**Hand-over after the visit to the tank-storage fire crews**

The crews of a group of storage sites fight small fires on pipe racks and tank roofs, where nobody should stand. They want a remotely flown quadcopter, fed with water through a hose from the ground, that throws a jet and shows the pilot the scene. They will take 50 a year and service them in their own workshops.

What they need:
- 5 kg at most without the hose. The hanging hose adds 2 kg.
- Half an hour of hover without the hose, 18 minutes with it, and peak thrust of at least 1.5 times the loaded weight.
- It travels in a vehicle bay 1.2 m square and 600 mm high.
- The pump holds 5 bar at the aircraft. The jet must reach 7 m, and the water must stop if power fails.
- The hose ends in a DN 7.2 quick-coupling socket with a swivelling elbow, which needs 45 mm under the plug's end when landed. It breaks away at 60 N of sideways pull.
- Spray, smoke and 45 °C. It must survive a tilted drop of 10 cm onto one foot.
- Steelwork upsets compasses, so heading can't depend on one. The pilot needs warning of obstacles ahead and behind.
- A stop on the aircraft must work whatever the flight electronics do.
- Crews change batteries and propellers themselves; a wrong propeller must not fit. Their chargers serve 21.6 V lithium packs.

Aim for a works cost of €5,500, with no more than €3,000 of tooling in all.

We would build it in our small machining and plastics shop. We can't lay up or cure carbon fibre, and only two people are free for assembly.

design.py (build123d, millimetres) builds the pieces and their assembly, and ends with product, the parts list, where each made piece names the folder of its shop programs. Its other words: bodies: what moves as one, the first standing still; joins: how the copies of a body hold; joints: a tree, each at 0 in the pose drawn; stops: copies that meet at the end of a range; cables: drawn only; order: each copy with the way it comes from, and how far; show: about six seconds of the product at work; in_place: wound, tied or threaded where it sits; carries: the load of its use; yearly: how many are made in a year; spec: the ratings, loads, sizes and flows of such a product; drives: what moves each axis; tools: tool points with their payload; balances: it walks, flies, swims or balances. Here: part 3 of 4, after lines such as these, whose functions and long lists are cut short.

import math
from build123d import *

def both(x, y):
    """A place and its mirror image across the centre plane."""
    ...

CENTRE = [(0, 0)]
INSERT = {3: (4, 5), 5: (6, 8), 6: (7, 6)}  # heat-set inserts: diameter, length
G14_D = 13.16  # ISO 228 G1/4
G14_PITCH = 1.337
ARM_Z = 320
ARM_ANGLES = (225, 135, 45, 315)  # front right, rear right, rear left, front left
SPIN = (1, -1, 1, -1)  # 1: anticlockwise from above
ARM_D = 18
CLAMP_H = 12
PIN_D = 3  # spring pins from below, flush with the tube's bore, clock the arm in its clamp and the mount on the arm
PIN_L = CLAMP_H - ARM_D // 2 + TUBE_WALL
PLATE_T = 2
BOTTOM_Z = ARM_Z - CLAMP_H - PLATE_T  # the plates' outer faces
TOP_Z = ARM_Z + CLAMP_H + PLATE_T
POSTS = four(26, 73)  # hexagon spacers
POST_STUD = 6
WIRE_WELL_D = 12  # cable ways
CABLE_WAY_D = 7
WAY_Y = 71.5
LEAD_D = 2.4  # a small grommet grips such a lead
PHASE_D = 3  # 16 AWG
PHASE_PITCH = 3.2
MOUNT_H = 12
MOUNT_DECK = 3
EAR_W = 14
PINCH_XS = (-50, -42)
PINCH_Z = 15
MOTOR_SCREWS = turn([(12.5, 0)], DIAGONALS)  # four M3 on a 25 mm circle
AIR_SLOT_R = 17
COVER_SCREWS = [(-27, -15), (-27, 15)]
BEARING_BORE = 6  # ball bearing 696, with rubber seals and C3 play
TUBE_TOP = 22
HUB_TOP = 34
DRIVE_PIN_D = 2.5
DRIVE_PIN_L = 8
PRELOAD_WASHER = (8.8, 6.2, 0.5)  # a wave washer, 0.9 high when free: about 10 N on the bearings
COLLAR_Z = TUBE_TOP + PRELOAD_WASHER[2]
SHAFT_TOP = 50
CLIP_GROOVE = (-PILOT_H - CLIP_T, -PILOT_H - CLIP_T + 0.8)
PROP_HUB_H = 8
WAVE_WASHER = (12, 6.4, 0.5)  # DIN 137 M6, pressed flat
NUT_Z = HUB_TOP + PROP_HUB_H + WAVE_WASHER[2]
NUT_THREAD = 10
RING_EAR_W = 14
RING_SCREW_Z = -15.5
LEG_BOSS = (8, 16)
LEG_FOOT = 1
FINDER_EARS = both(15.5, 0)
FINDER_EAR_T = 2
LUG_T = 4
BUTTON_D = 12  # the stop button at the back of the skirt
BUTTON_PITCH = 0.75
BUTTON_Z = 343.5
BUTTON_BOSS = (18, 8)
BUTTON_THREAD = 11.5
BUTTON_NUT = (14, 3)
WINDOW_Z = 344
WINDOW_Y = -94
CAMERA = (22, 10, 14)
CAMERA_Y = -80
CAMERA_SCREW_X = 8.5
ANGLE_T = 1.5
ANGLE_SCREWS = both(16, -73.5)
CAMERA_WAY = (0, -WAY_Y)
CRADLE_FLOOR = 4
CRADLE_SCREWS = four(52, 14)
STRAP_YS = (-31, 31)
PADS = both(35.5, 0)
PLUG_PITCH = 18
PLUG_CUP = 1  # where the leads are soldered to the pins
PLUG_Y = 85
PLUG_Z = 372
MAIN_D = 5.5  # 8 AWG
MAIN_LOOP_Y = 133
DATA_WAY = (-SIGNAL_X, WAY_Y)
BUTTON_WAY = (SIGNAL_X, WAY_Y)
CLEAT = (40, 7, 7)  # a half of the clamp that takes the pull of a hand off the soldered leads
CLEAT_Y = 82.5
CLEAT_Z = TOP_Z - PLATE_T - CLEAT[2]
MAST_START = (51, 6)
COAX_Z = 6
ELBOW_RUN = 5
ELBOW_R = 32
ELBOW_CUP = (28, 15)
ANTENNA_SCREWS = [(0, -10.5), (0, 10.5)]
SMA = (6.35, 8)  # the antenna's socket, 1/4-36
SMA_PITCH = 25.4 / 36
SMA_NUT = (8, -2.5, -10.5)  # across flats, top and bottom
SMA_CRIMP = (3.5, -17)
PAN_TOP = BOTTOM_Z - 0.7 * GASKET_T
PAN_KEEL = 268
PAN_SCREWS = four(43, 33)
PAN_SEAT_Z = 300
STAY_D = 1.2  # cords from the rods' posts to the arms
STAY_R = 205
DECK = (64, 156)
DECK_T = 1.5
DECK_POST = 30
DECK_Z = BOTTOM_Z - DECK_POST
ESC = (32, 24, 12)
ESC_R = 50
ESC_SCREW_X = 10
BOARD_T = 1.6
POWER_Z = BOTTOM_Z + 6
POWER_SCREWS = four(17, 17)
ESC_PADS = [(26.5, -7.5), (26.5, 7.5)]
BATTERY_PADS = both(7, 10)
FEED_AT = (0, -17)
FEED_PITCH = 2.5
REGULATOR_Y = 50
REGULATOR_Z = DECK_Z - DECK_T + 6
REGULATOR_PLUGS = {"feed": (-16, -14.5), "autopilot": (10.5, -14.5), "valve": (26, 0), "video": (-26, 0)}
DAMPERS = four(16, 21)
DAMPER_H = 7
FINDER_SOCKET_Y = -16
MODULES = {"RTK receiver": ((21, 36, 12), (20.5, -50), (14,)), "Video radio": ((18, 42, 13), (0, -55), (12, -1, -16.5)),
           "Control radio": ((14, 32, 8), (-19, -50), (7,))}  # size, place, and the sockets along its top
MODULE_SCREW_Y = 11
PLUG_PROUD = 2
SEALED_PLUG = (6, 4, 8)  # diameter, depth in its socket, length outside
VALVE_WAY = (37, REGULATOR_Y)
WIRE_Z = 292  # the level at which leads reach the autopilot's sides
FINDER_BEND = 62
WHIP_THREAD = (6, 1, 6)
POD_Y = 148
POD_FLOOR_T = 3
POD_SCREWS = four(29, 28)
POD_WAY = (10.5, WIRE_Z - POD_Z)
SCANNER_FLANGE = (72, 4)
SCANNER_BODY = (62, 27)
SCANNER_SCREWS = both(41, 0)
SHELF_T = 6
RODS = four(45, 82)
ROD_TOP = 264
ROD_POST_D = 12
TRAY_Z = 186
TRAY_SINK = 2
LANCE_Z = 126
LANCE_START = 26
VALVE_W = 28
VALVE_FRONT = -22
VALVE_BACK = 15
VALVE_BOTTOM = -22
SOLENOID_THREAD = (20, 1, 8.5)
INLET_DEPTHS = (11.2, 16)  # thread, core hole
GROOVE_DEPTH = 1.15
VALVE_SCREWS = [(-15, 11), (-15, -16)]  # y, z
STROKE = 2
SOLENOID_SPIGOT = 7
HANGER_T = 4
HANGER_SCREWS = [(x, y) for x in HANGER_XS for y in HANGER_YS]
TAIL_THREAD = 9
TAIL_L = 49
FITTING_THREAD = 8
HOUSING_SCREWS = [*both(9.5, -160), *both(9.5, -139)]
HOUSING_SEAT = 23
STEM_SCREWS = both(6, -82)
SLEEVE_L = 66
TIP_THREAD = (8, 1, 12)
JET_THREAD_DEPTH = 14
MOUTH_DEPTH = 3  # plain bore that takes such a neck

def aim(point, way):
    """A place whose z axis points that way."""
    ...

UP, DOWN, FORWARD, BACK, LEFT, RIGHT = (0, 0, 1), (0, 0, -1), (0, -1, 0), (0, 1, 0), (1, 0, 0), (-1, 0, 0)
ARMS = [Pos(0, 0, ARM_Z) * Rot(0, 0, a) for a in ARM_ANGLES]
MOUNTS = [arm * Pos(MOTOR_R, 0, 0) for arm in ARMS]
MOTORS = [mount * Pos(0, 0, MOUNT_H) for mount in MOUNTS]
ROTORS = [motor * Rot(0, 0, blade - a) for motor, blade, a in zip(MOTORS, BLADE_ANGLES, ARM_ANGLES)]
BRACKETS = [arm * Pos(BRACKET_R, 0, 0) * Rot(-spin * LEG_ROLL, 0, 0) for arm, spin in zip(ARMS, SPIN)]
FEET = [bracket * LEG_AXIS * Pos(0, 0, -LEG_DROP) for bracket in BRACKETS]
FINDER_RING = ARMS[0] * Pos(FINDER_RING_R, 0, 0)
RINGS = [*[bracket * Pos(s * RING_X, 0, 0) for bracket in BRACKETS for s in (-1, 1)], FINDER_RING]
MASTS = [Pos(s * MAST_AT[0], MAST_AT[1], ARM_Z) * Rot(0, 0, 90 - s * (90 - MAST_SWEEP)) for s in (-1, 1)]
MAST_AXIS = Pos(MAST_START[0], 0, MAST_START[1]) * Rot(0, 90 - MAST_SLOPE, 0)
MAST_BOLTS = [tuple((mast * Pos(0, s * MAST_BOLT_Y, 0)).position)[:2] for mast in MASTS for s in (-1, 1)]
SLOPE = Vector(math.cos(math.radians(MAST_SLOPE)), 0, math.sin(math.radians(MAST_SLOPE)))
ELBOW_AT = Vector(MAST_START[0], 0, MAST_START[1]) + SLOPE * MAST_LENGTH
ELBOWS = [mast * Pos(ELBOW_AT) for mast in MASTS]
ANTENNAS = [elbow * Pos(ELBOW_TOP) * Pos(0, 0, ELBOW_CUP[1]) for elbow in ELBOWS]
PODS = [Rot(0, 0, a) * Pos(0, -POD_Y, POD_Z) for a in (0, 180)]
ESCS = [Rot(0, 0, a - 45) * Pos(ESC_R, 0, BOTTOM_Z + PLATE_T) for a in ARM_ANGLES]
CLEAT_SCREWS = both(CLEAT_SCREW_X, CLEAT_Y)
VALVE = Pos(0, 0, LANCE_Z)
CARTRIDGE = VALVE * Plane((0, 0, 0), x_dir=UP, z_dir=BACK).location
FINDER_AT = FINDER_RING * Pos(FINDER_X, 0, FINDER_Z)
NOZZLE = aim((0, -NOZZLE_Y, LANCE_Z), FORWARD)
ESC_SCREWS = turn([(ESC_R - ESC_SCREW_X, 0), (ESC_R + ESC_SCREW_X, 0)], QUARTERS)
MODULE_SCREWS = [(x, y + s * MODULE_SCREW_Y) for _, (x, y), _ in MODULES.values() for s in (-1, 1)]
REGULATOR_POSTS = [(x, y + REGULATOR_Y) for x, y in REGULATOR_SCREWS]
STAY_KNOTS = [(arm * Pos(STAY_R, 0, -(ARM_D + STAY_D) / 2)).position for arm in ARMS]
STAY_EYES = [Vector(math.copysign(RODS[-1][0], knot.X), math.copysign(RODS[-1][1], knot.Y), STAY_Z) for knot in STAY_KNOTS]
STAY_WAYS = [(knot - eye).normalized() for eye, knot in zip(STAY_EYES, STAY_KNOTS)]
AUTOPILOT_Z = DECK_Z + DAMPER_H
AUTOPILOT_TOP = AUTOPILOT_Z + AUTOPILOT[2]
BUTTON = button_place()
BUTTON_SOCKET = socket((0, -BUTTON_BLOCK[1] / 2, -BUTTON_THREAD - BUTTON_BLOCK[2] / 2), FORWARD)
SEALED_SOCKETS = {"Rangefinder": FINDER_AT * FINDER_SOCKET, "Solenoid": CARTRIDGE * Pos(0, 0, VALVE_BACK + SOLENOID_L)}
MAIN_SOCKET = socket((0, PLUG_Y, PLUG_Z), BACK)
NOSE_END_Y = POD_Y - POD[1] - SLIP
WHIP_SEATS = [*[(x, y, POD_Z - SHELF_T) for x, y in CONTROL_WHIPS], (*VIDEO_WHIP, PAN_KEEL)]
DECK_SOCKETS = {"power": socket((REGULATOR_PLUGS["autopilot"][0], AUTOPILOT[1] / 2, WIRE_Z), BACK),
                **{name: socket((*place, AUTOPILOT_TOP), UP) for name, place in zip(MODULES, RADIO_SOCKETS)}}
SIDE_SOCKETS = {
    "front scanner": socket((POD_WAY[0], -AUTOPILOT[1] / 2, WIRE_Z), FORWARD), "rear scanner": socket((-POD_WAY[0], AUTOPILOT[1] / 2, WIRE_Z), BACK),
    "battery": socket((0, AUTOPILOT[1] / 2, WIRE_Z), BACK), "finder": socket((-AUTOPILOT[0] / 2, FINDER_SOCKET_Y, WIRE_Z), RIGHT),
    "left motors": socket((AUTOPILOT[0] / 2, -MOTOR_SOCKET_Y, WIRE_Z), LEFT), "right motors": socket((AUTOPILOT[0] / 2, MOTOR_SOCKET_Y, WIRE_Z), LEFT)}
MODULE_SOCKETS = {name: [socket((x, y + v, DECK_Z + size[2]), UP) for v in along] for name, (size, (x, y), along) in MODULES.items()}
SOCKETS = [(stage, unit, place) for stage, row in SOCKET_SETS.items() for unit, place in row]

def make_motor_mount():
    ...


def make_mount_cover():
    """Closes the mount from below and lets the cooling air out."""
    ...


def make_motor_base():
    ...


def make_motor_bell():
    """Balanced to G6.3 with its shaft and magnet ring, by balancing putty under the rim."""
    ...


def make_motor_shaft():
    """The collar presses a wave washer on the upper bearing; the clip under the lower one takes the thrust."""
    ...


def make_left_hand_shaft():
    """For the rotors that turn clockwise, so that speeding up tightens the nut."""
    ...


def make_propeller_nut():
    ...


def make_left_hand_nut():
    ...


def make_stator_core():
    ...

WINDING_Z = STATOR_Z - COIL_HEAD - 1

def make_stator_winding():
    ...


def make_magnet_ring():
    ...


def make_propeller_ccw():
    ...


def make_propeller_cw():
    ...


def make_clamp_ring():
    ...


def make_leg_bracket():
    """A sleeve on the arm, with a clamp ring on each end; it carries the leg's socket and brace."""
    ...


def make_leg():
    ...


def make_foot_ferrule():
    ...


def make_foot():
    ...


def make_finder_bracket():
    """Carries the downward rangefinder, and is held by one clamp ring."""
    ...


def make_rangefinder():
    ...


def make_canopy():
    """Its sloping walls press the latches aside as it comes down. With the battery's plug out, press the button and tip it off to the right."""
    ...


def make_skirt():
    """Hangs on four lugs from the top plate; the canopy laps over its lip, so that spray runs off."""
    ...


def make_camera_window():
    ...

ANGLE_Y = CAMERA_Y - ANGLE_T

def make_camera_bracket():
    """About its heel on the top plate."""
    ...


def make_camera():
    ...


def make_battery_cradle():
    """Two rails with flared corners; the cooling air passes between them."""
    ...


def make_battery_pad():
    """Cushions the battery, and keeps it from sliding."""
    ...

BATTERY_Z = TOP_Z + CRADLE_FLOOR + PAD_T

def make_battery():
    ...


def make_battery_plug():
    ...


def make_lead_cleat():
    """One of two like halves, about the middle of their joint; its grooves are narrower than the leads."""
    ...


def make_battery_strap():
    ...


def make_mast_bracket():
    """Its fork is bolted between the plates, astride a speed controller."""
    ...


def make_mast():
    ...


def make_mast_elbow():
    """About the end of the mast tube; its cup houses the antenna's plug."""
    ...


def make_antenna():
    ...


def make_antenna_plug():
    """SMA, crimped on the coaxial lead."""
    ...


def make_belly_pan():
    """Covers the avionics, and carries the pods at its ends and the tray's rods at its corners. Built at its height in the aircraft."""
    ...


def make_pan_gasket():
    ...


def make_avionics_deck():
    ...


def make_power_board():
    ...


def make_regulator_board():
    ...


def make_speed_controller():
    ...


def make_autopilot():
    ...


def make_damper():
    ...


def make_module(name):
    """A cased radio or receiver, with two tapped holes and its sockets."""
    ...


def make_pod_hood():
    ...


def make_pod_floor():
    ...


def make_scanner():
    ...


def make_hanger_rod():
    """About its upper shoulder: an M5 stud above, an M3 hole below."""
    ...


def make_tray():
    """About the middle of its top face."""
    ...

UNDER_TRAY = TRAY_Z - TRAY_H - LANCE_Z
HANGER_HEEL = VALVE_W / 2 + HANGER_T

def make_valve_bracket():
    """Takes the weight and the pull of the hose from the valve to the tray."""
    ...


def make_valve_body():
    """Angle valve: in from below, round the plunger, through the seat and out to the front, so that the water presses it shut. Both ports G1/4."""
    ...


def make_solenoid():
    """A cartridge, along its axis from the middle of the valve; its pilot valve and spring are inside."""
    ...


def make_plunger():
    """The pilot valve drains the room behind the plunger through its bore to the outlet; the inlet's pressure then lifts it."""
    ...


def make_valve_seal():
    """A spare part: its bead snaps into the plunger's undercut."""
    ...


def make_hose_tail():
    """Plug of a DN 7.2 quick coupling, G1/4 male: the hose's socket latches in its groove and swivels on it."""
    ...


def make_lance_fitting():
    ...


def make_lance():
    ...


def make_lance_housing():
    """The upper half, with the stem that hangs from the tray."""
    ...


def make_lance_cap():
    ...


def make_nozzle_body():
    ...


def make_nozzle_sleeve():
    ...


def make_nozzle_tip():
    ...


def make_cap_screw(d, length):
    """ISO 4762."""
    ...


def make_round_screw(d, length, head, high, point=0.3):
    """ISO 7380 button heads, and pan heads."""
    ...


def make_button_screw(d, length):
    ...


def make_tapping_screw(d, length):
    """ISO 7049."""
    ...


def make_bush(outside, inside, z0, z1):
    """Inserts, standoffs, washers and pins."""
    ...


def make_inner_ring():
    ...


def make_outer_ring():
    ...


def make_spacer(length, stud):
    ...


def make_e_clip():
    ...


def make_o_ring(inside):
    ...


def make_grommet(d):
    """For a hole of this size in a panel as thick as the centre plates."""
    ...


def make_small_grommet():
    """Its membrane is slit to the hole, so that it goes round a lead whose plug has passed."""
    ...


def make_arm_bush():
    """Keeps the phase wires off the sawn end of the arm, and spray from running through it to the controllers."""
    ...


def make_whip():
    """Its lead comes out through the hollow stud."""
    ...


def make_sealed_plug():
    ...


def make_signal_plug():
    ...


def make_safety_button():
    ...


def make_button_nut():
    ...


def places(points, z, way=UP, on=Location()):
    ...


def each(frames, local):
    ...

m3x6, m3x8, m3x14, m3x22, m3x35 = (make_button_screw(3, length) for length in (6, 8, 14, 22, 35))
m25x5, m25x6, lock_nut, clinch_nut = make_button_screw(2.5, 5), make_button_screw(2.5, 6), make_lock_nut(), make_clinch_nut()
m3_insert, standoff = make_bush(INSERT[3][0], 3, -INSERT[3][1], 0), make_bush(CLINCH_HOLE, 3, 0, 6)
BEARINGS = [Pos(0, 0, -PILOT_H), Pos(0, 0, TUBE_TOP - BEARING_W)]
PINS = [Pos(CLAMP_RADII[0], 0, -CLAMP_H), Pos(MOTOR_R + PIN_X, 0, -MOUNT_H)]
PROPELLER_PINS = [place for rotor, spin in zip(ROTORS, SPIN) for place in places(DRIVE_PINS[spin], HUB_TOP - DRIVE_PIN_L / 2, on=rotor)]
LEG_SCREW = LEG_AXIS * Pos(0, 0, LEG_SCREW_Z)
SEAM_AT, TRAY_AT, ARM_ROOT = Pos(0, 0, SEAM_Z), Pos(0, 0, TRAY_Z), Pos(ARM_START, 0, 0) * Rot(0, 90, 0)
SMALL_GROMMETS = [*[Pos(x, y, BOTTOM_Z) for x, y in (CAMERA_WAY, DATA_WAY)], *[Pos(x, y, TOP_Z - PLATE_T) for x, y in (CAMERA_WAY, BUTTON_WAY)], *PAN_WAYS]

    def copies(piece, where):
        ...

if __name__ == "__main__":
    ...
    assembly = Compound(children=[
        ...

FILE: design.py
        *copies(m3x35, places(MAST_BOLTS, TOP_Z)),  # Frame bolt
        *copies(lock_nut, places(MAST_BOLTS, BOTTOM_Z, DOWN)),  # Frame nut
        *copies(make_spacer(2 * CLAMP_H, 0), places(POSTS, BOTTOM_Z + PLATE_T)),  # Plate spacer
        *copies(clinch_nut, places(PAN_SCREWS, BOTTOM_Z + PLATE_T)),  # Pan nut
        *copies(clinch_nut, places(CRADLE_SCREWS + ANGLE_SCREWS, TOP_Z - PLATE_T, DOWN)),  # Top plate nut
        Pos(0, 0, BOTTOM_Z) * make_grommet(WIRE_WELL_D),  # Well grommet-1
        Pos(*FEED_AT, BOTTOM_Z) * make_grommet(CABLE_WAY_D),  # Feed grommet-1
        *copies(make_small_grommet(), SMALL_GROMMETS),  # Small grommet
        *copies(make_lead_cleat(), [Pos(0, CLEAT_Y, CLEAT_Z) * Rot(a, 0, 0) for a in (0, 180)]),  # Lead cleat
        *copies(m3x22, places(CLEAT_SCREWS, TOP_Z)),  # Cleat screw
        *copies(lock_nut, places(CLEAT_SCREWS, CLEAT_Z - CLEAT[2], DOWN)),  # Cleat nut
        *copies(make_arm_bush(), each(ARMS, [ARM_ROOT])),  # Arm bush
        *copies(make_motor_mount(), MOUNTS),  # Motor mount
        *copies(m3x14, each(MOUNTS, [aim((x, -EAR_W / 2, PINCH_Z), FORWARD) for x in PINCH_XS])),  # Pinch screw
        *copies(make_bush(PIN_D, 1.8, 0, PIN_L), each(ARMS, PINS)),  # Cross pin
        *copies(make_mount_cover(), each(MOUNTS, [Pos(0, 0, -MOUNT_H)])),  # Mount cover
        *copies(make_tapping_screw(2.9, 9.5), each(MOTORS, places(COVER_SCREWS, 0))),  # Cover screw
        *copies(make_motor_base(), MOTORS),  # Motor base
        *copies(m3x8, each(MOTORS, places(MOTOR_SCREWS, -MOUNT_DECK, DOWN))),  # Motor screw
        *copies(make_stator_core(), MOTORS),  # Stator core
        *copies(make_stator_winding(), MOTORS),  # Stator winding
        *copies(make_outer_ring(), each(MOTORS, BEARINGS)),  # Bearing outer ring
        *copies(make_inner_ring(), each(ROTORS, BEARINGS)),  # Bearing inner ring
        *copies(make_motor_shaft(), ROTORS[0::2]),  # Motor shaft
        *copies(make_left_hand_shaft(), ROTORS[1::2]),  # Left-hand shaft
        *copies(make_bush(*PRELOAD_WASHER[:2], TUBE_TOP, COLLAR_Z), ROTORS),  # Preload washer
        *copies(make_e_clip(), each(ROTORS, [Pos(0, 0, CLIP_GROOVE[0])])),  # Shaft clip
        *copies(make_motor_bell(), ROTORS),  # Motor bell
        *copies(make_magnet_ring(), ROTORS),  # Magnet ring
        *copies(make_bush(DRIVE_PIN_D, 0, 0, DRIVE_PIN_L), PROPELLER_PINS),  # Drive pin
        *copies(make_propeller_ccw(), each(ROTORS[0::2], [Pos(0, 0, HUB_TOP)])),  # Propeller CCW
        *copies(make_propeller_cw(), each(ROTORS[1::2], [Pos(0, 0, HUB_TOP)])),  # Propeller CW
        *copies(make_bush(*WAVE_WASHER[:2], 0, WAVE_WASHER[2]), each(ROTORS, [Pos(0, 0, HUB_TOP + PROP_HUB_H)])),  # Propeller washer
        *copies(make_propeller_nut(), each(ROTORS[0::2], [Pos(0, 0, NUT_Z)])),  # Propeller nut
        *copies(make_left_hand_nut(), each(ROTORS[1::2], [Pos(0, 0, NUT_Z)])),  # Left-hand nut
        *copies(make_clamp_ring(), RINGS),  # Clamp ring
        *copies(m3x14, each(RINGS, [aim((0, -RING_EAR_W / 2, RING_SCREW_Z), FORWARD)])),  # Ring screw
        *copies(make_leg_bracket(), BRACKETS),  # Leg bracket
        *copies(make_leg(), each(FEET, [Pos(0, 0, LEG_FOOT)])),  # Leg
        *copies(m3x22, each(BRACKETS, [LEG_SCREW * aim((0, -LEG_BOSS[1] / 2, 0), FORWARD)])),  # Leg screw
        *copies(lock_nut, each(BRACKETS, [LEG_SCREW * aim((0, LEG_BOSS[1] / 2, 0), BACK)])),  # Leg nut
        *copies(make_foot_ferrule(), FEET),  # Foot ferrule
        *copies(make_foot(), FEET),  # Foot
        FINDER_RING * make_finder_bracket(),  # Finder bracket-1
        FINDER_AT * make_rangefinder(),  # Rangefinder-1
        *copies(make_tapping_screw(2.2, 6.5), places(FINDER_EARS, -FINDER_EAR_T, DOWN, FINDER_AT)),  # Finder screw
        SEAM_AT * make_skirt(),  # Skirt-1
        *copies(make_button_screw(3, 12), places(POSTS, TOP_Z + LUG_T)),  # Skirt screw
        SEAM_AT * make_canopy(),  # Canopy-1
        BUTTON * make_safety_button(),  # Safety button-1
        BUTTON * Pos(0, 0, -BUTTON_BOSS[1] - BUTTON_NUT[1]) * make_button_nut(),  # Button nut-1
        Pos(0, WINDOW_Y, WINDOW_Z) * Rot(90, 0, 0) * make_camera_window(),  # Camera window-1
        Pos(0, ANGLE_Y, TOP_Z) * make_camera_bracket(),  # Camera bracket-1
        *copies(m3x6, places(ANGLE_SCREWS, TOP_Z + ANGLE_T)),  # Camera bracket screw
        Pos(0, CAMERA_Y, WINDOW_Z) * Rot(90, 0, 0) * make_camera(),  # Camera-1
        *copies(make_round_screw(2, 5, 4, 1.6), [aim((s * CAMERA_SCREW_X, ANGLE_Y, WINDOW_Z), FORWARD) for s in (-1, 1)]),  # Camera screw
        Pos(0, 0, TOP_Z) * make_battery_cradle(),  # Battery cradle-1
        *copies(m3x8, places(CRADLE_SCREWS, TOP_Z + CRADLE_FLOOR)),  # Cradle screw
        *copies(make_battery_pad(), [Pos(x, y, TOP_Z + CRADLE_FLOOR) for x, y in PADS]),  # Battery pad
        Pos(0, 0, BATTERY_Z) * make_battery(),  # Battery-1
        *copies(make_battery_strap(), [Pos(0, y, TOP_Z) for y in STRAP_YS]),  # Battery strap
        MAIN_SOCKET * make_battery_plug(),  # Battery plug-1
        *copies(make_mast_bracket(), MASTS),  # Mast bracket
        *copies(make_mast(), each(MASTS, [MAST_AXIS])),  # Mast
        *copies(make_mast_elbow(), ELBOWS),  # Mast elbow
        *copies(make_antenna(), ANTENNAS),  # Antenna
        *copies(make_antenna_plug(), ANTENNAS),  # Antenna plug
        *copies(make_cap_screw(2.5, 20), each(ANTENNAS, places(ANTENNA_SCREWS, -ELBOW_CUP[1] - 1, DOWN))),  # Antenna screw
        *copies(standoff, places(POWER_SCREWS, BOTTOM_Z)),  # Power board standoff
        Pos(0, 0, POWER_Z) * make_power_board(),  # Power board-1
        *copies(m3x6, places(POWER_SCREWS, POWER_Z + BOARD_T)),  # Power board screw
        *copies(make_speed_controller(), ESCS),  # Speed controller
        *copies(m25x6, places(ESC_SCREWS, BOTTOM_Z, DOWN)),  # Controller screw
        *copies(make_spacer(DECK_POST, POST_STUD), places(POSTS, DECK_Z)),  # Deck post
        Pos(0, 0, DECK_Z - DECK_T) * make_avionics_deck(),  # Avionics deck-1
        *copies(m3x6, places(POSTS, DECK_Z - DECK_T, DOWN)),  # Deck screw
        *copies(standoff, places(REGULATOR_POSTS, DECK_Z - DECK_T)),  # Regulator standoff
        Pos(0, REGULATOR_Y, REGULATOR_Z) * make_regulator_board(),  # Regulator board-1
        *copies(m3x6, places(REGULATOR_POSTS, REGULATOR_Z + BOARD_T)),  # Regulator screw
        *copies(make_damper(), places(DAMPERS, DECK_Z)),  # Damper
        Pos(0, 0, AUTOPILOT_Z) * make_autopilot(),  # Autopilot-1
        Pos(*MODULES["RTK receiver"][1], DECK_Z) * make_module("RTK receiver"),  # RTK receiver-1
        Pos(*MODULES["Video radio"][1], DECK_Z) * make_module("Video radio"),  # Video radio-1
        Pos(*MODULES["Control radio"][1], DECK_Z) * make_module("Control radio"),  # Control radio-1
        *copies(m25x5, places(DAMPERS + MODULE_SCREWS, DECK_Z - DECK_T, DOWN)),  # Module screw
        *copies(make_signal_plug(), [place for _, _, place in SOCKETS]),  # Signal plug
        *copies(make_sealed_plug(), SEALED_SOCKETS.values()),  # Sealed plug
        make_belly_pan(),  # Belly pan-1
        Pos(0, 0, PAN_TOP) * make_pan_gasket(),  # Pan gasket-1
        *copies(make_bush(INSERT[6][0], 6, -INSERT[6][1], 0), [aim(seat, DOWN) for seat in WHIP_SEATS]),  # Antenna insert
        *copies(make_whip(), [aim(seat, DOWN) for seat in WHIP_SEATS[:2]]),  # Radio antenna
        aim(WHIP_SEATS[2], DOWN) * make_whip(),  # Video antenna-1
        *copies(make_cap_screw(3, 10), places(PAN_SCREWS, PAN_SEAT_Z, DOWN)),  # Pan screw
        *copies(make_pod_hood(), PODS),  # Pod hood
        *copies(make_pod_floor(), PODS),  # Pod floor
        *copies(make_scanner(), PODS),  # Obstacle scanner
        *copies(m25x6, each(PODS, places(SCANNER_SCREWS, 0, DOWN))),  # Scanner screw
        *copies(m3_insert, each(PODS, places(POD_SCREWS, POD_FLOOR_T, DOWN))),  # Pod insert
        *copies(m3x8, each(PODS, places(POD_SCREWS[:2], 0, DOWN))),  # Pod screw
        *copies(m3x14, each(PODS, places(POD_SCREWS[2:], -SHELF_T, DOWN))),  # Shelf screw
        *copies(make_bush(INSERT[5][0], 5, -INSERT[5][1], 0), places(RODS, ROD_TOP, DOWN)),  # Rod insert
        *copies(make_hanger_rod(), places(RODS, ROD_TOP)),  # Hanger rod
        TRAY_AT * make_tray(),  # Tray-1
        *copies(make_cap_screw(3, 12), places(RODS, TRAY_Z, DOWN)),  # Tray screw
        VALVE * make_valve_bracket(),  # Valve bracket-1
        *copies(clinch_nut, places(HANGER_SCREWS, UNDER_TRAY - HANGER_T, DOWN, VALVE) + [VALVE * aim((HANGER_HEEL, y, z), LEFT) for y, z in VALVE_SCREWS]),  # Valve bracket nut
        *copies(m3x14, places(HANGER_SCREWS, TRAY_Z - TRAY_SINK)),  # Hanger screw
        *copies(make_button_screw(3, 12), places(STEM_SCREWS, TRAY_Z - TRAY_SINK)),  # Spray unit screw
        VALVE * make_valve_body(),  # Valve body-1
        *copies(m3x35, [VALVE * aim((-VALVE_W / 2, y, z), RIGHT) for y, z in VALVE_SCREWS]),  # Valve screw
        CARTRIDGE * make_solenoid(),  # Solenoid-1
        CARTRIDGE * make_plunger(),  # Valve plunger-1
        CARTRIDGE * make_valve_seal(),  # Valve seal-1

        CARTRIDGE * Pos(0, 0, VALVE_BACK - GROOVE_DEPTH / 2) * make_o_ring(SOLENOID_THREAD[0]),  # Solenoid O-ring-1
        VALVE * Pos(0, 0, VALVE_BOTTOM) * make_hose_tail(),  # Hose tail-1
        VALVE * Pos(0, 0, VALVE_BOTTOM + GROOVE_DEPTH / 2) * make_o_ring(13),  # Inlet O-ring-1
        VALVE * aim((0, VALVE_FRONT + GROOVE_DEPTH / 2, 0), FORWARD) * make_o_ring(13),  # Outlet O-ring-1
        VALVE * aim((0, VALVE_FRONT, 0), FORWARD) * make_lance_fitting(),  # Lance fitting-1
        VALVE * aim((0, -LANCE_START, 0), FORWARD) * make_lance(),  # Lance-1
        VALVE * make_lance_housing(),  # Lance housing-1
        VALVE * make_lance_cap(),  # Lance cap-1
        *copies(m3_insert, places(STEM_SCREWS, UNDER_TRAY, UP, VALVE)),  # Housing insert
        *copies(make_tapping_screw(2.9, 32), places(HOUSING_SCREWS, HOUSING_SEAT, UP, VALVE)),  # Housing screw
        NOZZLE * make_nozzle_body(),  # Nozzle body-1
        NOZZLE * make_nozzle_sleeve(),  # Nozzle sleeve-1
        NOZZLE * Pos(0, 0, SLEEVE_L - GROOVE_DEPTH / 2) * make_o_ring(8),  # Tip O-ring-1
        NOZZLE * Pos(0, 0, SLEEVE_L) * make_nozzle_tip(),  # Nozzle tip-1
    ])


def names(piece, *numbers):
    return [f"{piece}-{n}" for n in numbers]


def first(piece, count):
    return names(piece, *range(1, count + 1))


def share(piece, k, count=1):
    """The copies that belong to the k-th limb, counted from 0."""
    return names(piece, *range(k * count + 1, (k + 1) * count + 1))


def at(frame, x, y, z):
    return (frame * Pos(x, y, z)).position


def way(frame, direction):
    return [round(v, 6) for v in at(frame, *direction) - frame.position]


def put(copies, direction=None, travel=30, frame=Location()):
    return {"put": copies, "from": way(frame, direction), "travel": travel} if direction else {"put": copies}


def cable(d, finish, corners):
    """A cable along straight runs, with bends of a little over three diameters' radius."""
    points, radius = [Vector(p) for p in corners], 3.1 * d
    runs = [(b - a).normalized() for a, b in zip(points, points[1:])]
    through = [(points[0], runs[0])]
    for corner, before, after in zip(points[1:], runs, runs[1:]):
        half = math.radians(before.get_angle(after)) / 2
        reach = radius * math.tan(half)
        middle = corner + (after - before).normalized() * radius * (1 / math.cos(half) - 1)
        through += [(corner - before * reach, before), (middle, (before + after).normalized()), (corner + after * reach, after)]
    through.append((points[-1], runs[-1]))
    return {"d": d, "finish": finish, "through": [["frame", [round(v, 2) for v in p], [round(v, 4) for v in t]] for p, t in through]}


def phase_wires(k):
    """From the winding down through the mount, along the arm and round to the controller beside its root."""
    esc = Rot(0, 0, ARM_ANGLES[k] - 45)
    for side, colour in zip((-PHASE_PITCH, 0, PHASE_PITCH), ("red", "black", "yellow")):
        turn_r = 25 - 0.66 * side
        yield cable(PHASE_D, f"{colour} silicone", [
            at(MOTORS[k], -AIR_SLOT_R, side, WINDING_Z), at(MOUNTS[k], -AIR_SLOT_R, side, 0), at(ARMS[k], turn_r, side, 0),
            at(esc, turn_r, -side, ARM_Z - 2), at(esc, ESC_R - ESC[0] / 2, -side, ARM_Z - 2)])


def controller_leads(k):
    """Its two supply wires, and its signal lead: down the well, across the autopilot and round into a socket in its side."""
    esc, face, lane = Rot(0, 0, ARM_ANGLES[k] - 45), ESC_R - ESC[0] / 2, WELL_LANES[k]
    for (x, y), colour in zip(ESC_PADS, ("red", "black")):
        yield cable(3.5, f"{colour} silicone", [at(esc, x, y, POWER_Z + BOARD_T), at(esc, face, y, POWER_Z + BOARD_T + 4)])
    x, y, _ = plug(SIDE_SOCKETS["right motors" if lane > 0 else "left motors"]) + (0, lane - math.copysign(2, lane), 0)
    yield cable(1.6, "white PVC", [at(esc, face + 3, 0, BOTTOM_Z + PLATE_T + ESC[2]), at(esc, face - 1, 0, ARM_Z + 3.5), (WELL_X, lane, ARM_Z + 3.5),
                                   (WELL_X, lane, WELL_Z), (x + 6, y, WELL_Z), (x + 6, y, WIRE_Z), (x, y, WIRE_Z)])


def coax(k):
    mast, side = MASTS[k], (-1, 1)[k]
    bend = [ELBOW_AT + SLOPE * ELBOW_RUN + Vector(math.sin(a) - SLOPE.Z, 0, SLOPE.X - math.cos(a)) * ELBOW_R for a in map(math.radians, (35, 55, 75))]
    (_, _, high), (x, y), _ = MODULES["RTK receiver"]
    (*well, z), aerial = COAX_LANES[k], (x + 5 * side, y - 8)
    return cable(1.8, "black PVC", [
        at(ANTENNAS[k], 0, 0, SMA_CRIMP[1]), *[at(mast, *p) for p in reversed(bend)], at(mast, MAST_START[0], 0, COAX_Z), at(mast, -10, 0, COAX_Z),
        (*well, ARM_Z + COAX_Z), (*well, z), (6.5 + side, -13, z), (*aerial, z), (*aerial, DECK_Z + high)])


def aerial_leads():
    """From each whip round the deck to its radio, with slack for lowering the pan."""
    (w, _, h), (x, y), _ = MODULES["Control radio"]
    low, side = DECK_Z + h - 3, -DECK[0] / 2 - 4
    for (u, v, z), port in zip(WHIP_SEATS, (y - 10, y + 10)):
        end = math.copysign(DECK[1] / 2 + 3, v)
        yield cable(1.1, "grey PVC", [(u, v, z + WHIP_THREAD[2]), (u, v, low), (-13, v, low), (-13, end, low), (side, end, low + 5), (side, port, low + 5), (x - w / 2, port, low)])
    (_, l, _), (x, y), _ = MODULES["Video radio"]
    (u, v, z), gap = WHIP_SEATS[2], y + l / 2 + 4.5
    yield cable(1.1, "grey PVC", [(u, v, z + WHIP_THREAD[2]), (u, v, low + 5), (u - 4, 14, low + 5), (u - 13, 14, low), (u - 13, gap, low), (x, gap, low), (x, y + l / 2, low)])


def scanner_lead(pod, end):
    """With a service loop in the nose of the pan, so that it is plugged in before the pan is raised."""
    (x, z), near = POD_WAY, POD_Y - NOSE_END_Y + 5
    corners = [(x, POD_WIRE_Y, z), (x, near + SERVICE_LOOP, z), (x - SERVICE_LOOP, near + SERVICE_LOOP, z - 2), (x - SERVICE_LOOP, near, z - 4), (x, near, z - 5),
               (x, near + 2 * SERVICE_LOOP, z)]
    return cable(LEAD_D, "black PVC", [*[at(pod, *p) for p in corners], plug(SIDE_SOCKETS[f"{end} scanner"])])


def battery_leads():
    """From the plug behind the canopy round to the cleat; then to the power board, the autopilot and the stop button."""
    def loop(x, y):
        return [(x, PLUG_Y + PLUG_CUP, PLUG_Z), (x, y, PLUG_Z), (x, y, CLEAT_Z)]

    for (x, y), colour in zip(BATTERY_PADS, ("red", "black")):
        pin = math.copysign(PLUG_PITCH / 2, x)
        yield cable(MAIN_D, f"{colour} silicone", [*loop(pin, MAIN_LOOP_Y), (pin, WAY_Y, CLEAT_Z), (x, y + 4, CLEAT_Z + 2), (x, y, POWER_Z + BOARD_T)])
    yield cable(LEAD_D, "black PVC", [*loop(DATA_WAY[0], MAIN_LOOP_Y - 4), (*DATA_WAY, CLEAT_Z), (*DATA_WAY, WIRE_Z), plug(SIDE_SOCKETS["battery"])])
    button = BUTTON * BUTTON_SOCKET
    yield cable(LEAD_D, "black PVC", [*loop(BUTTON_WAY[0], MAIN_LOOP_Y - 4), (*BUTTON_WAY, CLEAT_Z), (*BUTTON_WAY, BUTTON_Z - 1), at(button, 0, 0, 3 * PLUG_PROUD + 1), plug(button)])


def regulator_plug(name, z=0):
    x, y = REGULATOR_PLUGS[name]
    return x, y + REGULATOR_Y, REGULATOR_Z + BOARD_T + z


def plug(place):
    """Where a lead leaves the plug in this socket."""
    return at(place, 0, 0, PLUG_PROUD)


def sealed_plug(unit, further=0):
    return at(SEALED_SOCKETS[unit], 0, 0, SEALED_PLUG[2] + further)


def level(point, z):
    return point[0], point[1], z


def bridge(d, start, end, z):
    """A lead that rises from one plug, crosses at height z and drops into another."""
    return cable(d, "grey PVC", [start, level(tuple(start), z), level(tuple(end), z), end])


def stay(k):
    """A cord, knotted inside a corner post of the belly and tied round its arm."""
    r, steps = (ARM_D + STAY_D) / 2, [math.radians(45 * n) for n in range(9)]
    loop = [["frame", [round(v, 2) for v in at(ARMS[k], STAY_R, r * math.sin(a), -r * math.cos(a))], way(ARMS[k], (0, math.cos(a), math.sin(a)))] for a in steps]
    run = cable(STAY_D, "black cord", [STAY_EYES[k] - STAY_WAYS[k] * ROD_POST_D / 2, STAY_KNOTS[k]])
    return run, {**run, "through": loop}


LOOP_Z = BOTTOM_Z - 7
SERVICE_LOOP = 17
WELL_X, WELL_LANES, WELL_Z = 1.5, (1, 3, -1, -3), WIRE_Z + 10.5  # the controllers' leads lie side by side in the well
COAX_LANES = [(-3.5, -1, LOOP_Z), (-1, -3, LOOP_Z + 2)]
POD_WIRE_Y = math.sqrt((SCANNER_BODY[0] / 2) ** 2 - POD_WAY[0] ** 2)
BLACK, RED, BRIGHT = "#1e1e1e anodised aluminium", "#c81e19 paint", "aluminium"
ALLOY, HARD_ALLOY = "aluminium 6061-T6", "aluminium 7075-T6"


def made(name, material, finish, **more):
    return {name: {"folder": name.lower().replace(" ", "_").replace("-", "_"), "material": material, "finish": finish, **more}}


def bought(name, what, finish=None, grams=None, **more):
    return {name: {"bought": what, **({"finish": finish} if finish else {}), **({"grams": grams} if grams else {}), **more}}


def thread(male, d, pitch, start, end):
    return {"male": male, "d": d, "pitch": pitch, "from": list(start), "to": list(end)}


def tapped(d, points, z0, z1):
    return [thread(False, d, {2: 0.4, 2.5: 0.45, 3: 0.5}[d], (x, y, z0), (x, y, z1)) for x, y in points]


def screws(what, *pieces):
    """Blackened stainless, since spray reaches them all."""
    return {name: {"bought": what, "finish": "blackened steel", "material": "stainless steel"} for name in pieces}


STATOR = "wound stator 4510, 12 slots, 420 rpm/V, 24 V 30 A"
SOLENOID = "solenoid actuator cartridge 12 V 8 W, M20x1, pilot-operated, normally closed, 0.5 to 10 bar, IP67"
WHIP_THREADS = [thread(True, *WHIP_THREAD[:2], (0, 0, 0), (0, 0, -WHIP_THREAD[2]))]
MODULE_THREADS = tapped(2.5, [(0, -MODULE_SCREW_Y), (0, MODULE_SCREW_Y)], 0, 5)
SHAFT_M6, NUT_M6 = thread(True, BEARING_BORE, 1, (0, 0, NUT_Z - 1), (0, 0, SHAFT_TOP)), thread(False, BEARING_BORE, 1, (0, 0, 0), (0, 0, NUT_THREAD))
PIECES = {
    **made("Bottom plate", ALLOY, BLACK), **made("Top plate", ALLOY, BLACK), **made("Root clamp", ALLOY, BLACK), **made("Arm", HARD_ALLOY, BLACK),
    **made("Motor mount", ALLOY, BLACK), **made("Mount cover", "PA12", "black plastic"),
    **made("Motor base", ALLOY, BLACK), **made("Motor bell", ALLOY, BLACK),
    **made("Motor shaft", "stainless steel 303", "stainless steel", threads=[SHAFT_M6]), **made("Propeller nut", ALLOY, BLACK, threads=[NUT_M6]),
    **made("Left-hand shaft", "stainless steel 303", "stainless steel", threads=[{**SHAFT_M6, "left": True}]),
    **made("Left-hand nut", ALLOY, BLACK, threads=[{**NUT_M6, "left": True}]),
    **made("Clamp ring", ALLOY, "#e0762a anodised aluminium"), **made("Leg bracket", "PA12", "black plastic"), **made("Leg", HARD_ALLOY, BLACK),
    **made("Foot ferrule", ALLOY, "#a01818 anodised aluminium"), **made("Foot", "rubber EPDM", "black rubber"),
    **made("Finder bracket", "PA12", "black plastic"), **made("Skirt", "PA12", RED), **made("Canopy", "PA12", RED),
    **made("Camera window", "acrylic", "#141414 plastic"),  # smoked: black from outside, but the camera sees through it
    **made("Camera bracket", "aluminium 5052-H32", BLACK),
    **made("Battery cradle", "PA12", "black plastic"), **made("Battery pad", "rubber EPDM", "black rubber"), **made("Lead cleat", "PA12", "black plastic"),
    **made("Mast bracket", "PA12", "black plastic"), **made("Mast", ALLOY, BLACK), **made("Mast elbow", "PA12", "black plastic"),
    **made("Power board", "FR4", "green"), **made("Regulator board", "FR4", "green"), **made("Avionics deck", ALLOY, BLACK),
    **made("Belly pan", "PA12", "black plastic"), **made("Pan gasket", "foam", "black rubber"), **made("Pod hood", "PA12", RED), **made("Pod floor", "PA12", RED),
    **made("Hanger rod", HARD_ALLOY, BRIGHT), **made("Tray", "PA12", RED), **made("Valve bracket", "aluminium 5052-H32", BLACK),
    **made("Valve body", "acetal (POM)", "#a01818 plastic", threads=[thread(False, G14_D, G14_PITCH, (0, 0, VALVE_BOTTOM + MOUTH_DEPTH), (0, 0, VALVE_BOTTOM + INLET_DEPTHS[0]))]),
    **made("Hose tail", "stainless steel 303", "stainless steel", threads=[thread(True, G14_D, G14_PITCH, (0, 0, 0), (0, 0, TAIL_THREAD))]),
    **made("Lance", "stainless steel 304", "stainless steel"), **made("Lance housing", "PA12", RED), **made("Lance cap", "PA12", RED),
    **made("Nozzle body", "brass C360", "brass", threads=[thread(False, *TIP_THREAD[:2], (0, 0, SLEEVE_L - MOUTH_DEPTH), (0, 0, SLEEVE_L - JET_THREAD_DEPTH))]),
    **made("Nozzle sleeve", "acetal (POM)", "black plastic"),
    **made("Nozzle tip", "brass C360", "brass", threads=[thread(True, *TIP_THREAD[:2], (0, 0, 0), (0, 0, -TIP_THREAD[2]))]),
    **bought("Stator core", STATOR, "green paint", 52, material="steel"), **bought("Stator winding", STATOR, "copper", 30, material="copper"),
    **bought("Magnet ring", "outrunner rotor ring 52 mm with 14 NdFeB magnets", "blackened steel", 40, material="steel"),
    **bought("Bearing outer ring", "BEARING 696"), **bought("Bearing inner ring", "BEARING 696"),
    **bought("Shaft clip", "DIN6799 5"), **bought("Propeller washer", "DIN137 M6", "blackened steel"), **bought("Drive pin", "ISO2338 2.5x8"),
    **bought("Preload washer", "wave washer 6.2 x 8.8, stainless, 0.9 free and 0.5 fitted", "stainless steel", 0.05, material="stainless steel"),
    **bought("Cross pin", "spring pin ISO 8752 3 x 4, stainless", "stainless steel", 0.15, material="stainless steel"),
    **bought("Propeller CCW", "carbon propeller 15 x 5.5 inch, anticlockwise, balanced", "#2e2e2e plastic", 26),
    **bought("Propeller CW", "carbon propeller 15 x 5.5 inch, clockwise, balanced", "#2e2e2e plastic", 26),
    **bought("Speed controller", "potted brushless speed controller 6S 40 A, limited to 30 A, with current telemetry", "black plastic", 22, threads=tapped(2.5, both(ESC_SCREW_X, 0), 0, 6)),
    **bought("Battery", "Li-ion battery 6S4P 21700, 21.6 V 20 Ah 140 A, 15 milliohm, with protection board, thermistor, CAN gauge, remote switch input and AS150U socket",
             "#27457a plastic", 1820),
    **bought("Battery plug", "AS150U anti-spark plug, 70 A continuous and 150 A peak, with four signal pins", "black plastic", 25),
    **bought("Battery strap", "hook-and-loop strap 12 x 450, with buckle", "black fabric", 6, material="fabric"),
    **bought("Autopilot", "autopilot 5 V 2 W with gyros, accelerometers, barometer and current-limited ports", "#3a3d42 plastic", 42, threads=tapped(2.5, DAMPERS, 0, 5)),
    **bought("Damper", "silicone damper 8 x 7, M2.5 male and female", "blue rubber", 1,
             threads=[*tapped(2.5, CENTRE, 0, 4.5), thread(True, 2.5, 0.45, (0, 0, DAMPER_H), (0, 0, DAMPER_H + 4))]),
    **bought("RTK receiver", "dual-antenna RTK receiver 5 V 1 W", "aluminium", 20, threads=MODULE_THREADS),
    **bought("Video radio", "video and telemetry radio 12 V 4 W", "dark grey plastic", 24, threads=MODULE_THREADS),
    **bought("Control radio", "control receiver 2.4 GHz 5 V 0.5 W", "black plastic", 8, threads=MODULE_THREADS),
    **bought("Antenna", "helical GNSS antenna, SMA 50 ohm", "#222222 plastic", 25,
             threads=[*tapped(2.5, ANTENNA_SCREWS, 0, 6), thread(True, SMA[0], SMA_PITCH, (0, 0, 0), (0, 0, -SMA[1]))]),
    **bought("Antenna plug", "SMA crimp plug", "brass", 2.5, material="brass", threads=[thread(False, SMA[0], SMA_PITCH, (0, 0, SMA_NUT[1]), (0, 0, -SMA[1]))]),
    **bought("Camera", "colour camera 5 V 1 W", "black plastic", 12, threads=tapped(2, both(CAMERA_SCREW_X, 0), 0, -5)),
    **bought("Obstacle scanner", "scanning lidar 5 V 1.5 W", "#7d7672 plastic", 110, threads=tapped(2.5, SCANNER_SCREWS, POD_FLOOR_T, POD_FLOOR_T + SCANNER_FLANGE[1])),
    **bought("Rangefinder", "laser rangefinder 5 V 0.4 W", "black plastic", 6),
    **bought("Safety button", "latching push button switch M12, IP67, 30 V 2 A", "red plastic", 7, threads=[thread(True, BUTTON_D, BUTTON_PITCH, (0, 0, 0), (0, 0, -BUTTON_THREAD))]),
    **bought("Button nut", "panel nut M12 x 0.75", "nickel", 1.4, material="brass", threads=[thread(False, BUTTON_D, BUTTON_PITCH, (0, 0, 0), (0, 0, BUTTON_NUT[1]))]),
    **bought("Solenoid", SOLENOID, "black plastic", 90, threads=[thread(True, *SOLENOID_THREAD[:2], (0, 0, VALVE_BACK), (0, 0, VALVE_BACK - SOLENOID_SPIGOT))]),
    **bought("Valve plunger", SOLENOID, "stainless steel", 20), **bought("Valve seal", "beaded seat disc 12 x 4 x 2, EPDM", "black rubber", 0.3, material="rubber EPDM"),
    **bought("Lance fitting", "compression fitting G1/4 for 10 mm tube", "nickel", 40, material="brass",
             threads=[thread(True, G14_D, G14_PITCH, (0, 0, 0), (0, 0, -FITTING_THREAD))]),
    **bought("Well grommet", "rubber grommet for a 12 mm hole", "black rubber", 0.4, material="rubber"),
    **bought("Feed grommet", "rubber grommet for a 7 mm hole", "black rubber", 0.2, material="rubber"),
    **bought("Small grommet", "slit rubber grommet for a 12 x 7 mm slot", "black rubber", 0.5, material="rubber"),
    **bought("Arm bush", "flanged rubber bush with a membrane, for a 16 mm bore", "black rubber", 0.8, material="rubber"),
    **bought("Radio antenna", "whip antenna 2.4 GHz, M6 stud, with U.FL lead", "black plastic", 4, threads=WHIP_THREADS),
    **bought("Video antenna", "whip antenna 5.8 GHz, M6 stud, with U.FL lead", "black plastic", 4, threads=WHIP_THREADS),
    **bought("Signal plug", "JST GH plug, 6 ways, keyed and latching", "white plastic", 0.2),
    **bought("Sealed plug", "sealed plug, IP67, keyed and latching", "black plastic", 1),
    **bought("Solenoid O-ring", "ORING 20x1.5"), **bought("Inlet O-ring", "ORING 13x1.5"), **bought("Outlet O-ring", "ORING 13x1.5"),
    **bought("Tip O-ring", "ORING 8x1.5"),
    **bought("Plate spacer", "hexagon spacer M3 x 24, female", "aluminium", 1.4, threads=tapped(3, CENTRE, 0, 8) + tapped(3, CENTRE, 2 * CLAMP_H, 2 * CLAMP_H - 8)),
    **bought("Deck post", "hexagon spacer M3 x 30, male and female", "aluminium", 2,
             threads=[*tapped(3, CENTRE, 0, 8), thread(True, 3, 0.5, (0, 0, DECK_POST), (0, 0, DECK_POST + POST_STUD))]),
    **screws("ISO7380 M3x35", "Frame bolt"), **screws("ISO7380 M3x22", "Leg screw", "Cleat screw"), **screws("ISO7380 M3x14", "Pinch screw", "Ring screw", "Shelf screw"),
    **screws("ISO7380 M3x18", "Clamp screw"), **screws("ISO7380 M3x12", "Skirt screw"),
    **screws("ISO7380 M3x8", "Clamp foot screw", "Motor screw", "Pod screw", "Cradle screw"),
    **screws("ISO7380 M3x6", "Camera bracket screw", "Power board screw", "Deck screw", "Regulator screw"),
    **screws("ISO7380 M2.5x6", "Controller screw", "Scanner screw"), **screws("ISO7380 M2.5x5", "Module screw"),
    **screws("ISO4762 M3x10", "Pan screw"), **screws("ISO4762 M3x12", "Tray screw"), **screws("ISO4762 M2.5x20", "Antenna screw"),
    **screws("ISO7045 M2x5", "Camera screw"),
    **screws("TAPPING 2.9x9.5", "Cover screw"), **screws("TAPPING 2.2x6.5", "Finder screw"), **screws("ISO10511 M3", "Frame nut", "Leg nut", "Cleat nut"),
    **bought("Hanger screw", "ISO7380 M3x14", "stainless steel"), **bought("Spray unit screw", "ISO7380 M3x12", "stainless steel"), **bought("Valve screw", "ISO7380 M3x35", "stainless steel"),
    **bought("Housing screw", "TAPPING 2.9x32", "stainless steel"),
    **bought("Pan nut", "CLINCH M3"), **bought("Top plate nut", "CLINCH M3"), **bought("Valve bracket nut", "CLINCH M3"),
    **bought("Power board standoff", "STANDOFF M3x6"), **bought("Regulator standoff", "STANDOFF M3x6"),
    **bought("Antenna insert", "INSERT M6x6"), **bought("Pod insert", "INSERT M3x5"), **bought("Housing insert", "INSERT M3x5"), **bought("Rod insert", "INSERT M5x8"),
}
PROPELLERS, SHAFTS, NUTS = ([f"{piece}-{n}" for n in (1, 2) for piece in hands] for hands in (
    ("Propeller CCW", "Propeller CW"), ("Motor shaft", "Left-hand shaft"), ("Propeller nut", "Left-hand nut")))


def joins(pieces, to, how):
    return [[piece, to, how] for piece in pieces]


def arm_joins(k):
    n = k + 1
    return [*joins([*share("Root clamp", k, 2), f"Leg bracket-{n}", f"Motor mount-{n}"], f"Arm-{n}", "clamp"),
            *joins(share("Clamp ring", k, 2), f"Leg bracket-{n}", "clamp"),
            [f"Arm bush-{n}", f"Arm-{n}", "press"], [f"Cross pin-{2 * k + 1}", f"Root clamp-{2 * k + 1}", "press"], [f"Cross pin-{2 * n}", f"Motor mount-{n}", "press"],
            *joins(share("Bearing outer ring", k, 2), f"Motor base-{n}", "press"),
            [f"Stator core-{n}", f"Motor base-{n}", "glue"], [f"Magnet ring-{n}", f"Motor bell-{n}", "glue"],
            *joins([SHAFTS[k], *share("Drive pin", k, 2)], f"Motor bell-{n}", "press"),
            *joins([f"Leg-{n}", f"Foot-{n}"], f"Foot ferrule-{n}", "glue")]


def arm_steps(k):
    """One arm with its motor and leg bracket, built on the bench."""
    n, arm = k + 1, ARMS[k]
    bearings = [[f"Bearing outer ring-{b}", f"Bearing inner ring-{b}"] for b in (2 * k + 1, 2 * k + 2)]
    finder = [put(["Finder bracket-1"], RIGHT, 140, arm), put(["Clamp ring-9"], LEFT, 250, arm), put(["Ring screw-9"], FORWARD, 20, arm),
              put(["Rangefinder-1"], DOWN), put(first("Finder screw", 2), DOWN)] if k == 0 else []
    return [
        {"group": f"bell {n}", "steps": [put([f"Motor bell-{n}"]), put([SHAFTS[k]], DOWN, 40), put([f"Magnet ring-{n}"], DOWN), put(share("Drive pin", k, 2), UP)]},
        {"group": f"motor {n}", "steps": [put([f"Motor base-{n}"]), put(bearings[0], DOWN), put(bearings[1], UP), put([f"Stator core-{n}", f"Stator winding-{n}"], UP),
                                          put([f"Preload washer-{n}"], UP), put([f"@bell {n}"], UP, 40), put([f"Shaft clip-{n}"], RIGHT, 30, ROTORS[k])]},
        {"group": f"arm {n}", "steps": [
            put([f"Arm-{n}"]), *finder, put([f"Root clamp-{2 * n}"], RIGHT, 50, arm), put([f"Root clamp-{2 * k + 1}"], RIGHT, 20, arm), put([f"Cross pin-{2 * k + 1}"], DOWN, 10),
            put([f"Arm bush-{n}"], RIGHT, 15, arm), put([f"Clamp ring-{2 * k + 1}"], LEFT, 140, arm), put([f"Leg bracket-{n}"], LEFT, 140, arm),
            put([f"Clamp ring-{2 * k + 2}"], LEFT, 100, arm),
            put(share("Ring screw", k, 2)[1:], FORWARD, 20, BRACKETS[k]), put(share("Ring screw", k, 2)[:1], FORWARD, 20, BRACKETS[k]),
            put([f"Motor mount-{n}"], LEFT, 45, arm), put([f"Cross pin-{2 * n}"], DOWN, 10), put(share("Pinch screw", k, 2), FORWARD, 20, arm),
            put([f"@motor {n}"], UP), put(share("Motor screw", k, 4), DOWN), put([f"Mount cover-{n}"], DOWN), put(share("Cover screw", k, 2), UP)]}]


def leg_steps(k):
    n = k + 1
    return [{"group": f"leg {n}", "steps": [put([f"Leg-{n}"]), put([f"Foot ferrule-{n}"], DOWN, 20, FEET[k]), put([f"Foot-{n}"], DOWN, 20, FEET[k])]},
            put([f"@leg {n}"], DOWN, 45, FEET[k]), put([f"Leg screw-{n}"], FORWARD, 25, FEET[k]), put([f"Leg nut-{n}"], BACK, 10, FEET[k])]


def mast_steps(k):
    n, along = k + 1, tuple(SLOPE)
    return [put([f"Mast-{n}"], along, 40, MASTS[k]), put([f"Mast elbow-{n}"], along, 25, MASTS[k]),
            {"group": f"antenna {n}", "steps": [put([f"Antenna-{n}"]), put([f"Antenna plug-{n}"], DOWN, 10)]}, put([f"@antenna {n}"], UP), put(share("Antenna screw", k, 2), DOWN, 22)]


def pod_steps(k):
    n = k + 1
    return [{"group": f"hood {n}", "steps": [put([f"Pod hood-{n}"]), put(share("Pod insert", k, 4), DOWN)]},
            {"group": f"pod {n}", "steps": [put([f"Pod floor-{n}"]), put([f"Obstacle scanner-{n}"], UP, 40), put(share("Scanner screw", k, 2), DOWN),
                                            put([f"@hood {n}"], UP, 40), put(share("Pod screw", k, 2), DOWN)]},
            put([f"@pod {n}"], FORWARD, 50, PODS[k]), put(share("Shelf screw", k, 2), DOWN), put([f"Small grommet-{n + 6}"], BACK, 10, PODS[k])]


def plug_steps(now):
    return [put([f"Signal plug-{n + 1}"], UP, 4, place) for n, (stage, _, place) in enumerate(SOCKETS) if stage == now]


LIMBS, PAIR = range(4), range(2)
THRUST = 32  # newtons a rotor, at full throttle
WATER_BAR = 5
HOSE_PULL = 60  # newtons sideways, at which the breakaway coupling of the hose lets go
TAIL_TIP = [0, 0, LANCE_Z + VALVE_BOTTOM - TAIL_L]
product = {
    "name": "Fire-fighting quadcopter",
    "yearly": 50,
    "pieces": PIECES,
    "bodies": {
        "frame": ["Bottom plate-1"],
        **{f"rotor {k + 1}": [*share("Motor bell", k), *share("Magnet ring", k), SHAFTS[k], *share("Shaft clip", k), *share("Bearing inner ring", k, 2), *share("Preload washer", k),
                              *share("Drive pin", k, 2), PROPELLERS[k], *share("Propeller washer", k), NUTS[k]] for k in LIMBS},
        "plunger": ["Valve plunger-1", "Valve seal-1"]},
    # Metal threads without a nylon-insert nut get medium threadlocker, which has no join of its own
    "joins": [
        *[j for k in LIMBS for j in arm_joins(k)], ["Clamp ring-9", "Finder bracket-1", "clamp"], ["Finder bracket-1", "Arm-1", "clamp"],
        *joins(first("Pan nut", 4) + first("Power board standoff", 4), "Bottom plate-1", "press"), *joins(first("Top plate nut", 6), "Top plate-1", "press"),
        *joins(first("Regulator standoff", 4), "Avionics deck-1", "press"), *joins(first("Valve bracket nut", 6), "Valve bracket-1", "press"),
        ["Canopy-1", "Skirt-1", "snap"], *joins(first("Rod insert", 4) + first("Antenna insert", 3), "Belly pan-1", "press"),
        *[j for k in PAIR for j in joins(share("Pod insert", k, 4), f"Pod hood-{k + 1}", "press")],
        *joins(first("Housing insert", 2), "Lance housing-1", "press"),
        *[j for k in PAIR for j in joins(share("Mast bracket", k) + share("Mast elbow", k), f"Mast-{k + 1}", "glue")],
        ["Camera window-1", "Skirt-1", "glue"], ["Pan gasket-1", "Belly pan-1", "glue"], *joins(first("Battery pad", 2), "Battery cradle-1", "glue"),
        ["Valve seal-1", "Valve plunger-1", "snap"],
        *[[f"Signal plug-{n + 1}", f"{unit}-1", "press"] for n, (_, unit, _) in enumerate(SOCKETS)], ["Battery plug-1", "Battery-1", "press"],
        *[[f"Sealed plug-{n + 1}", f"{unit}-1", "press"] for n, unit in enumerate(SEALED_SOCKETS)],
        *joins(first("Battery strap", 2), "Battery-1", "tie"), *joins(first("Battery strap", 2), "Battery cradle-1", "tie"),
        *joins(["Lance housing-1", "Lance cap-1"], "Lance-1", "clamp"), ["Lance fitting-1", "Lance-1", "crimp"],
        ["Nozzle body-1", "Lance-1", "solder"], ["Nozzle sleeve-1", "Nozzle body-1", "press"]],
    "joints": [
        *[{"name": f"rotor {k + 1}", "type": "hinge", "on": "frame", "moves": f"rotor {k + 1}", "at": list(MOTORS[k].position), "axis": [0, 0, SPIN[k]]} for k in LIMBS],
        {"name": "valve", "type": "slide", "on": "frame", "moves": "plunger", "at": [0, 0, LANCE_Z], "axis": list(BACK), "range": [0, STROKE]}],
    "stops": [{"joint": "valve", "at": 0, "between": ["Valve plunger-1", "Valve body-1"]}, {"joint": "valve", "at": STROKE, "between": ["Valve plunger-1", "Solenoid-1"]}],
    # 420 rpm/V is 0.023 N m/A: 20 A rated, 30 A peak; 7,500 rpm under the propeller's load. Hovering with the payload takes 0.4 N m at 5,700 rpm.
    # The controllers hold the current to 30 A, so that a full battery gives no more.
    "drives": [
        *[{"joint": f"rotor {k + 1}", "by": [f"Stator core-{k + 1}", f"Magnet ring-{k + 1}"], "rated": 0.45, "peak": 0.68, "speed": 45000, "brake": False} for k in LIMBS],
        {"joint": "valve", "by": ["Solenoid-1", "Valve plunger-1"], "rated": 5, "peak": 55, "speed": 100, "brake": False}],
    # The payload is the hanging hose. With its elbow socket, which leads it off sideways on the ground, and its breakaway coupling it belongs to the pump, and is left out
    "tools": [{"on": "Hose tail-1", "at": TAIL_TIP, "payload_kg": 2}],
    "balances": True,
    # Battery rail, 21.6 V (25.2 full), 32 A in hover (50 A with the payload), 120 A peak: battery, AS150U plug, two 8 AWG leads, power board.
    #   The plug is the isolator, and is pulled from outside. Its signal pins carry the pack's CAN gauge to the autopilot, and the loop of the stop button.
    #   Power board to each 40 A speed controller by 14 AWG; controller to its motor by three 16 AWG wires inside the arm.
    #   The motors have no brake or encoder: the controllers read back EMF, and take throttle and give current over the white leads.
    # Avionics feed, fused at 3 A on the power board, to the regulator board, which gives the autopilot an eleventh of the battery's voltage to measure, and makes:
    #   5 V, 1.4 A of 3, over two pairs of contacts for the autopilot, and through its current-limited ports RTK receiver, control radio, both scanners and rangefinder;
    #   12 V, 1.1 A of 2, for the video radio, which feeds the camera, and for the solenoid, 0.7 A, through a MOSFET that the autopilot switches.
    #   Half a second after opening, the autopilot pulses it at half duty; a diode across the solenoid keeps its current flowing between pulses.
    #   Its headers all differ: JST XH with 2 ways for the feed; JST PH with 6 for the autopilot, 3 for the video radio and 2 for the solenoid.
    # The stop button latches, and opens the pack's own switch: it cuts all drives whatever the autopilot does, and the valve shuts without power.
    #   In flight, the radio's motor cut goes to the autopilot, which stops all four controllers.
    "cables": [
        *[c for k in LIMBS for c in (*phase_wires(k), *controller_leads(k), *stay(k))], *[coax(k) for k in PAIR], *battery_leads(), *aerial_leads(),
        *[cable(1.6, f"{colour} silicone", [Vector(p) + (dx, 0, 0) for p in (
            (*FEED_AT, POWER_Z), (*FEED_AT, LOOP_Z), (REGULATOR_PLUGS["feed"][0], 2, LOOP_Z), level(regulator_plug("feed"), LOOP_Z), regulator_plug("feed"))])
          for dx, colour in ((-FEED_PITCH / 2, "red"), (FEED_PITCH / 2, "black"))],
        cable(2, "grey PVC", [regulator_plug("autopilot"), level(regulator_plug("autopilot"), WIRE_Z), plug(DECK_SOCKETS["power"])]),
        cable(2, "grey PVC", [regulator_plug("video"), level(regulator_plug("video"), LOOP_Z), (REGULATOR_PLUGS["video"][0], -26, LOOP_Z),
                              level(tuple(plug(MODULE_SOCKETS["Video radio"][1])), LOOP_Z), plug(MODULE_SOCKETS["Video radio"][1])]),
        *[bridge(1.6, plug(DECK_SOCKETS[name]), plug(MODULE_SOCKETS[name][0]), AUTOPILOT_TOP + 7.5) for name in MODULES],
        cable(LEAD_D, "black PVC", [(*CAMERA_WAY, WINDOW_Z - CAMERA[2] / 2), plug(MODULE_SOCKETS["Video radio"][2])]),
        *[scanner_lead(pod, end) for pod, end in zip(PODS, ("front", "rear"))],
        # These two are drawn out through their grommets as the pan closes, and are plugged in from outside
        cable(LEAD_D, "black PVC", [regulator_plug("valve"), level(regulator_plug("valve"), LOOP_Z), (VALVE_WAY[0] + 9, VALVE_WAY[1], LOOP_Z), (*VALVE_WAY, PAN_KEEL + 12),
                                    (*VALVE_WAY, LANCE_Z + 30), sealed_plug("Solenoid", 12) + (VALVE_WAY[0] / 2, 0, 0), sealed_plug("Solenoid", 12), sealed_plug("Solenoid")]),
        cable(LEAD_D, "black PVC", [sealed_plug("Rangefinder"), (-FINDER_BEND, -FINDER_BEND, WIRE_Z), (-FINDER_BEND, FINDER_SOCKET_Y, WIRE_Z), plug(SIDE_SOCKETS["finder"])])],
    "order": [
        *[step for k in LIMBS for step in arm_steps(k)],
        put(["Bottom plate-1"]), put(first("Pan nut", 4), UP), put(first("Power board standoff", 4), DOWN),
        put(["Well grommet-1", "Feed grommet-1"], UP, 10),
        put(["Power board-1"], UP), put(first("Power board screw", 4), UP), put(first("Speed controller", 4), UP), put(first("Controller screw", 8), DOWN),
        put(first("Plate spacer", 4), UP), put(first("Deck post", 4), DOWN),
        *[step for k in LIMBS for step in (put([f"@arm {k + 1}"], UP), put(share("Clamp foot screw", k, 4), DOWN))], put(first("Mast bracket", 2), UP),
        {"group": "top plate", "steps": [put(["Top plate-1"]), put(first("Top plate nut", 6), DOWN)]},
        put(["@top plate"], UP, 50), put(first("Clamp screw", 16), UP), put(first("Frame bolt", 4), UP, 40), put(first("Frame nut", 4), DOWN, 10),
        put(["Small grommet-2"], DOWN, 10), put(["Small grommet-4"], UP, 10),
        put(["Lead cleat-1"], BACK), put(["Lead cleat-2"], BACK), put(first("Cleat screw", 2), UP), put(first("Cleat nut", 2), DOWN, 6),
        {"group": "deck", "steps": [
            put(["Avionics deck-1"]), put(first("Regulator standoff", 4), DOWN), put(["Regulator board-1"], UP), put(first("Regulator screw", 4), UP),
            {"group": "autopilot", "steps": [put(["Autopilot-1"]), put(first("Damper", 4), DOWN)]}, put(["@autopilot"], UP),
            put(["RTK receiver-1", "Video radio-1", "Control radio-1"], UP), put(first("Module screw", 10), DOWN),
            *plug_steps("deck")]},
        put(["@deck"], DOWN, 40), put(first("Deck screw", 4), DOWN),
        {"group": "skirt", "steps": [put(["Skirt-1"]), put(["Safety button-1"], UP, 25, BUTTON), put(["Button nut-1"], DOWN, 10, BUTTON), put(["Camera window-1"], FORWARD, 10)]},
        put(["@skirt"], UP, 60), put(first("Skirt screw", 4), UP),
        {"group": "camera", "steps": [put(["Camera bracket-1"]), put(["Camera-1"], BACK), put(first("Camera screw", 2), FORWARD)]},
        put(["Small grommet-1"], DOWN, 10), put(["Small grommet-3"], UP, 10), put(["@camera"], UP), put(first("Camera bracket screw", 2), UP),
        *[step for k in PAIR for step in mast_steps(k)],
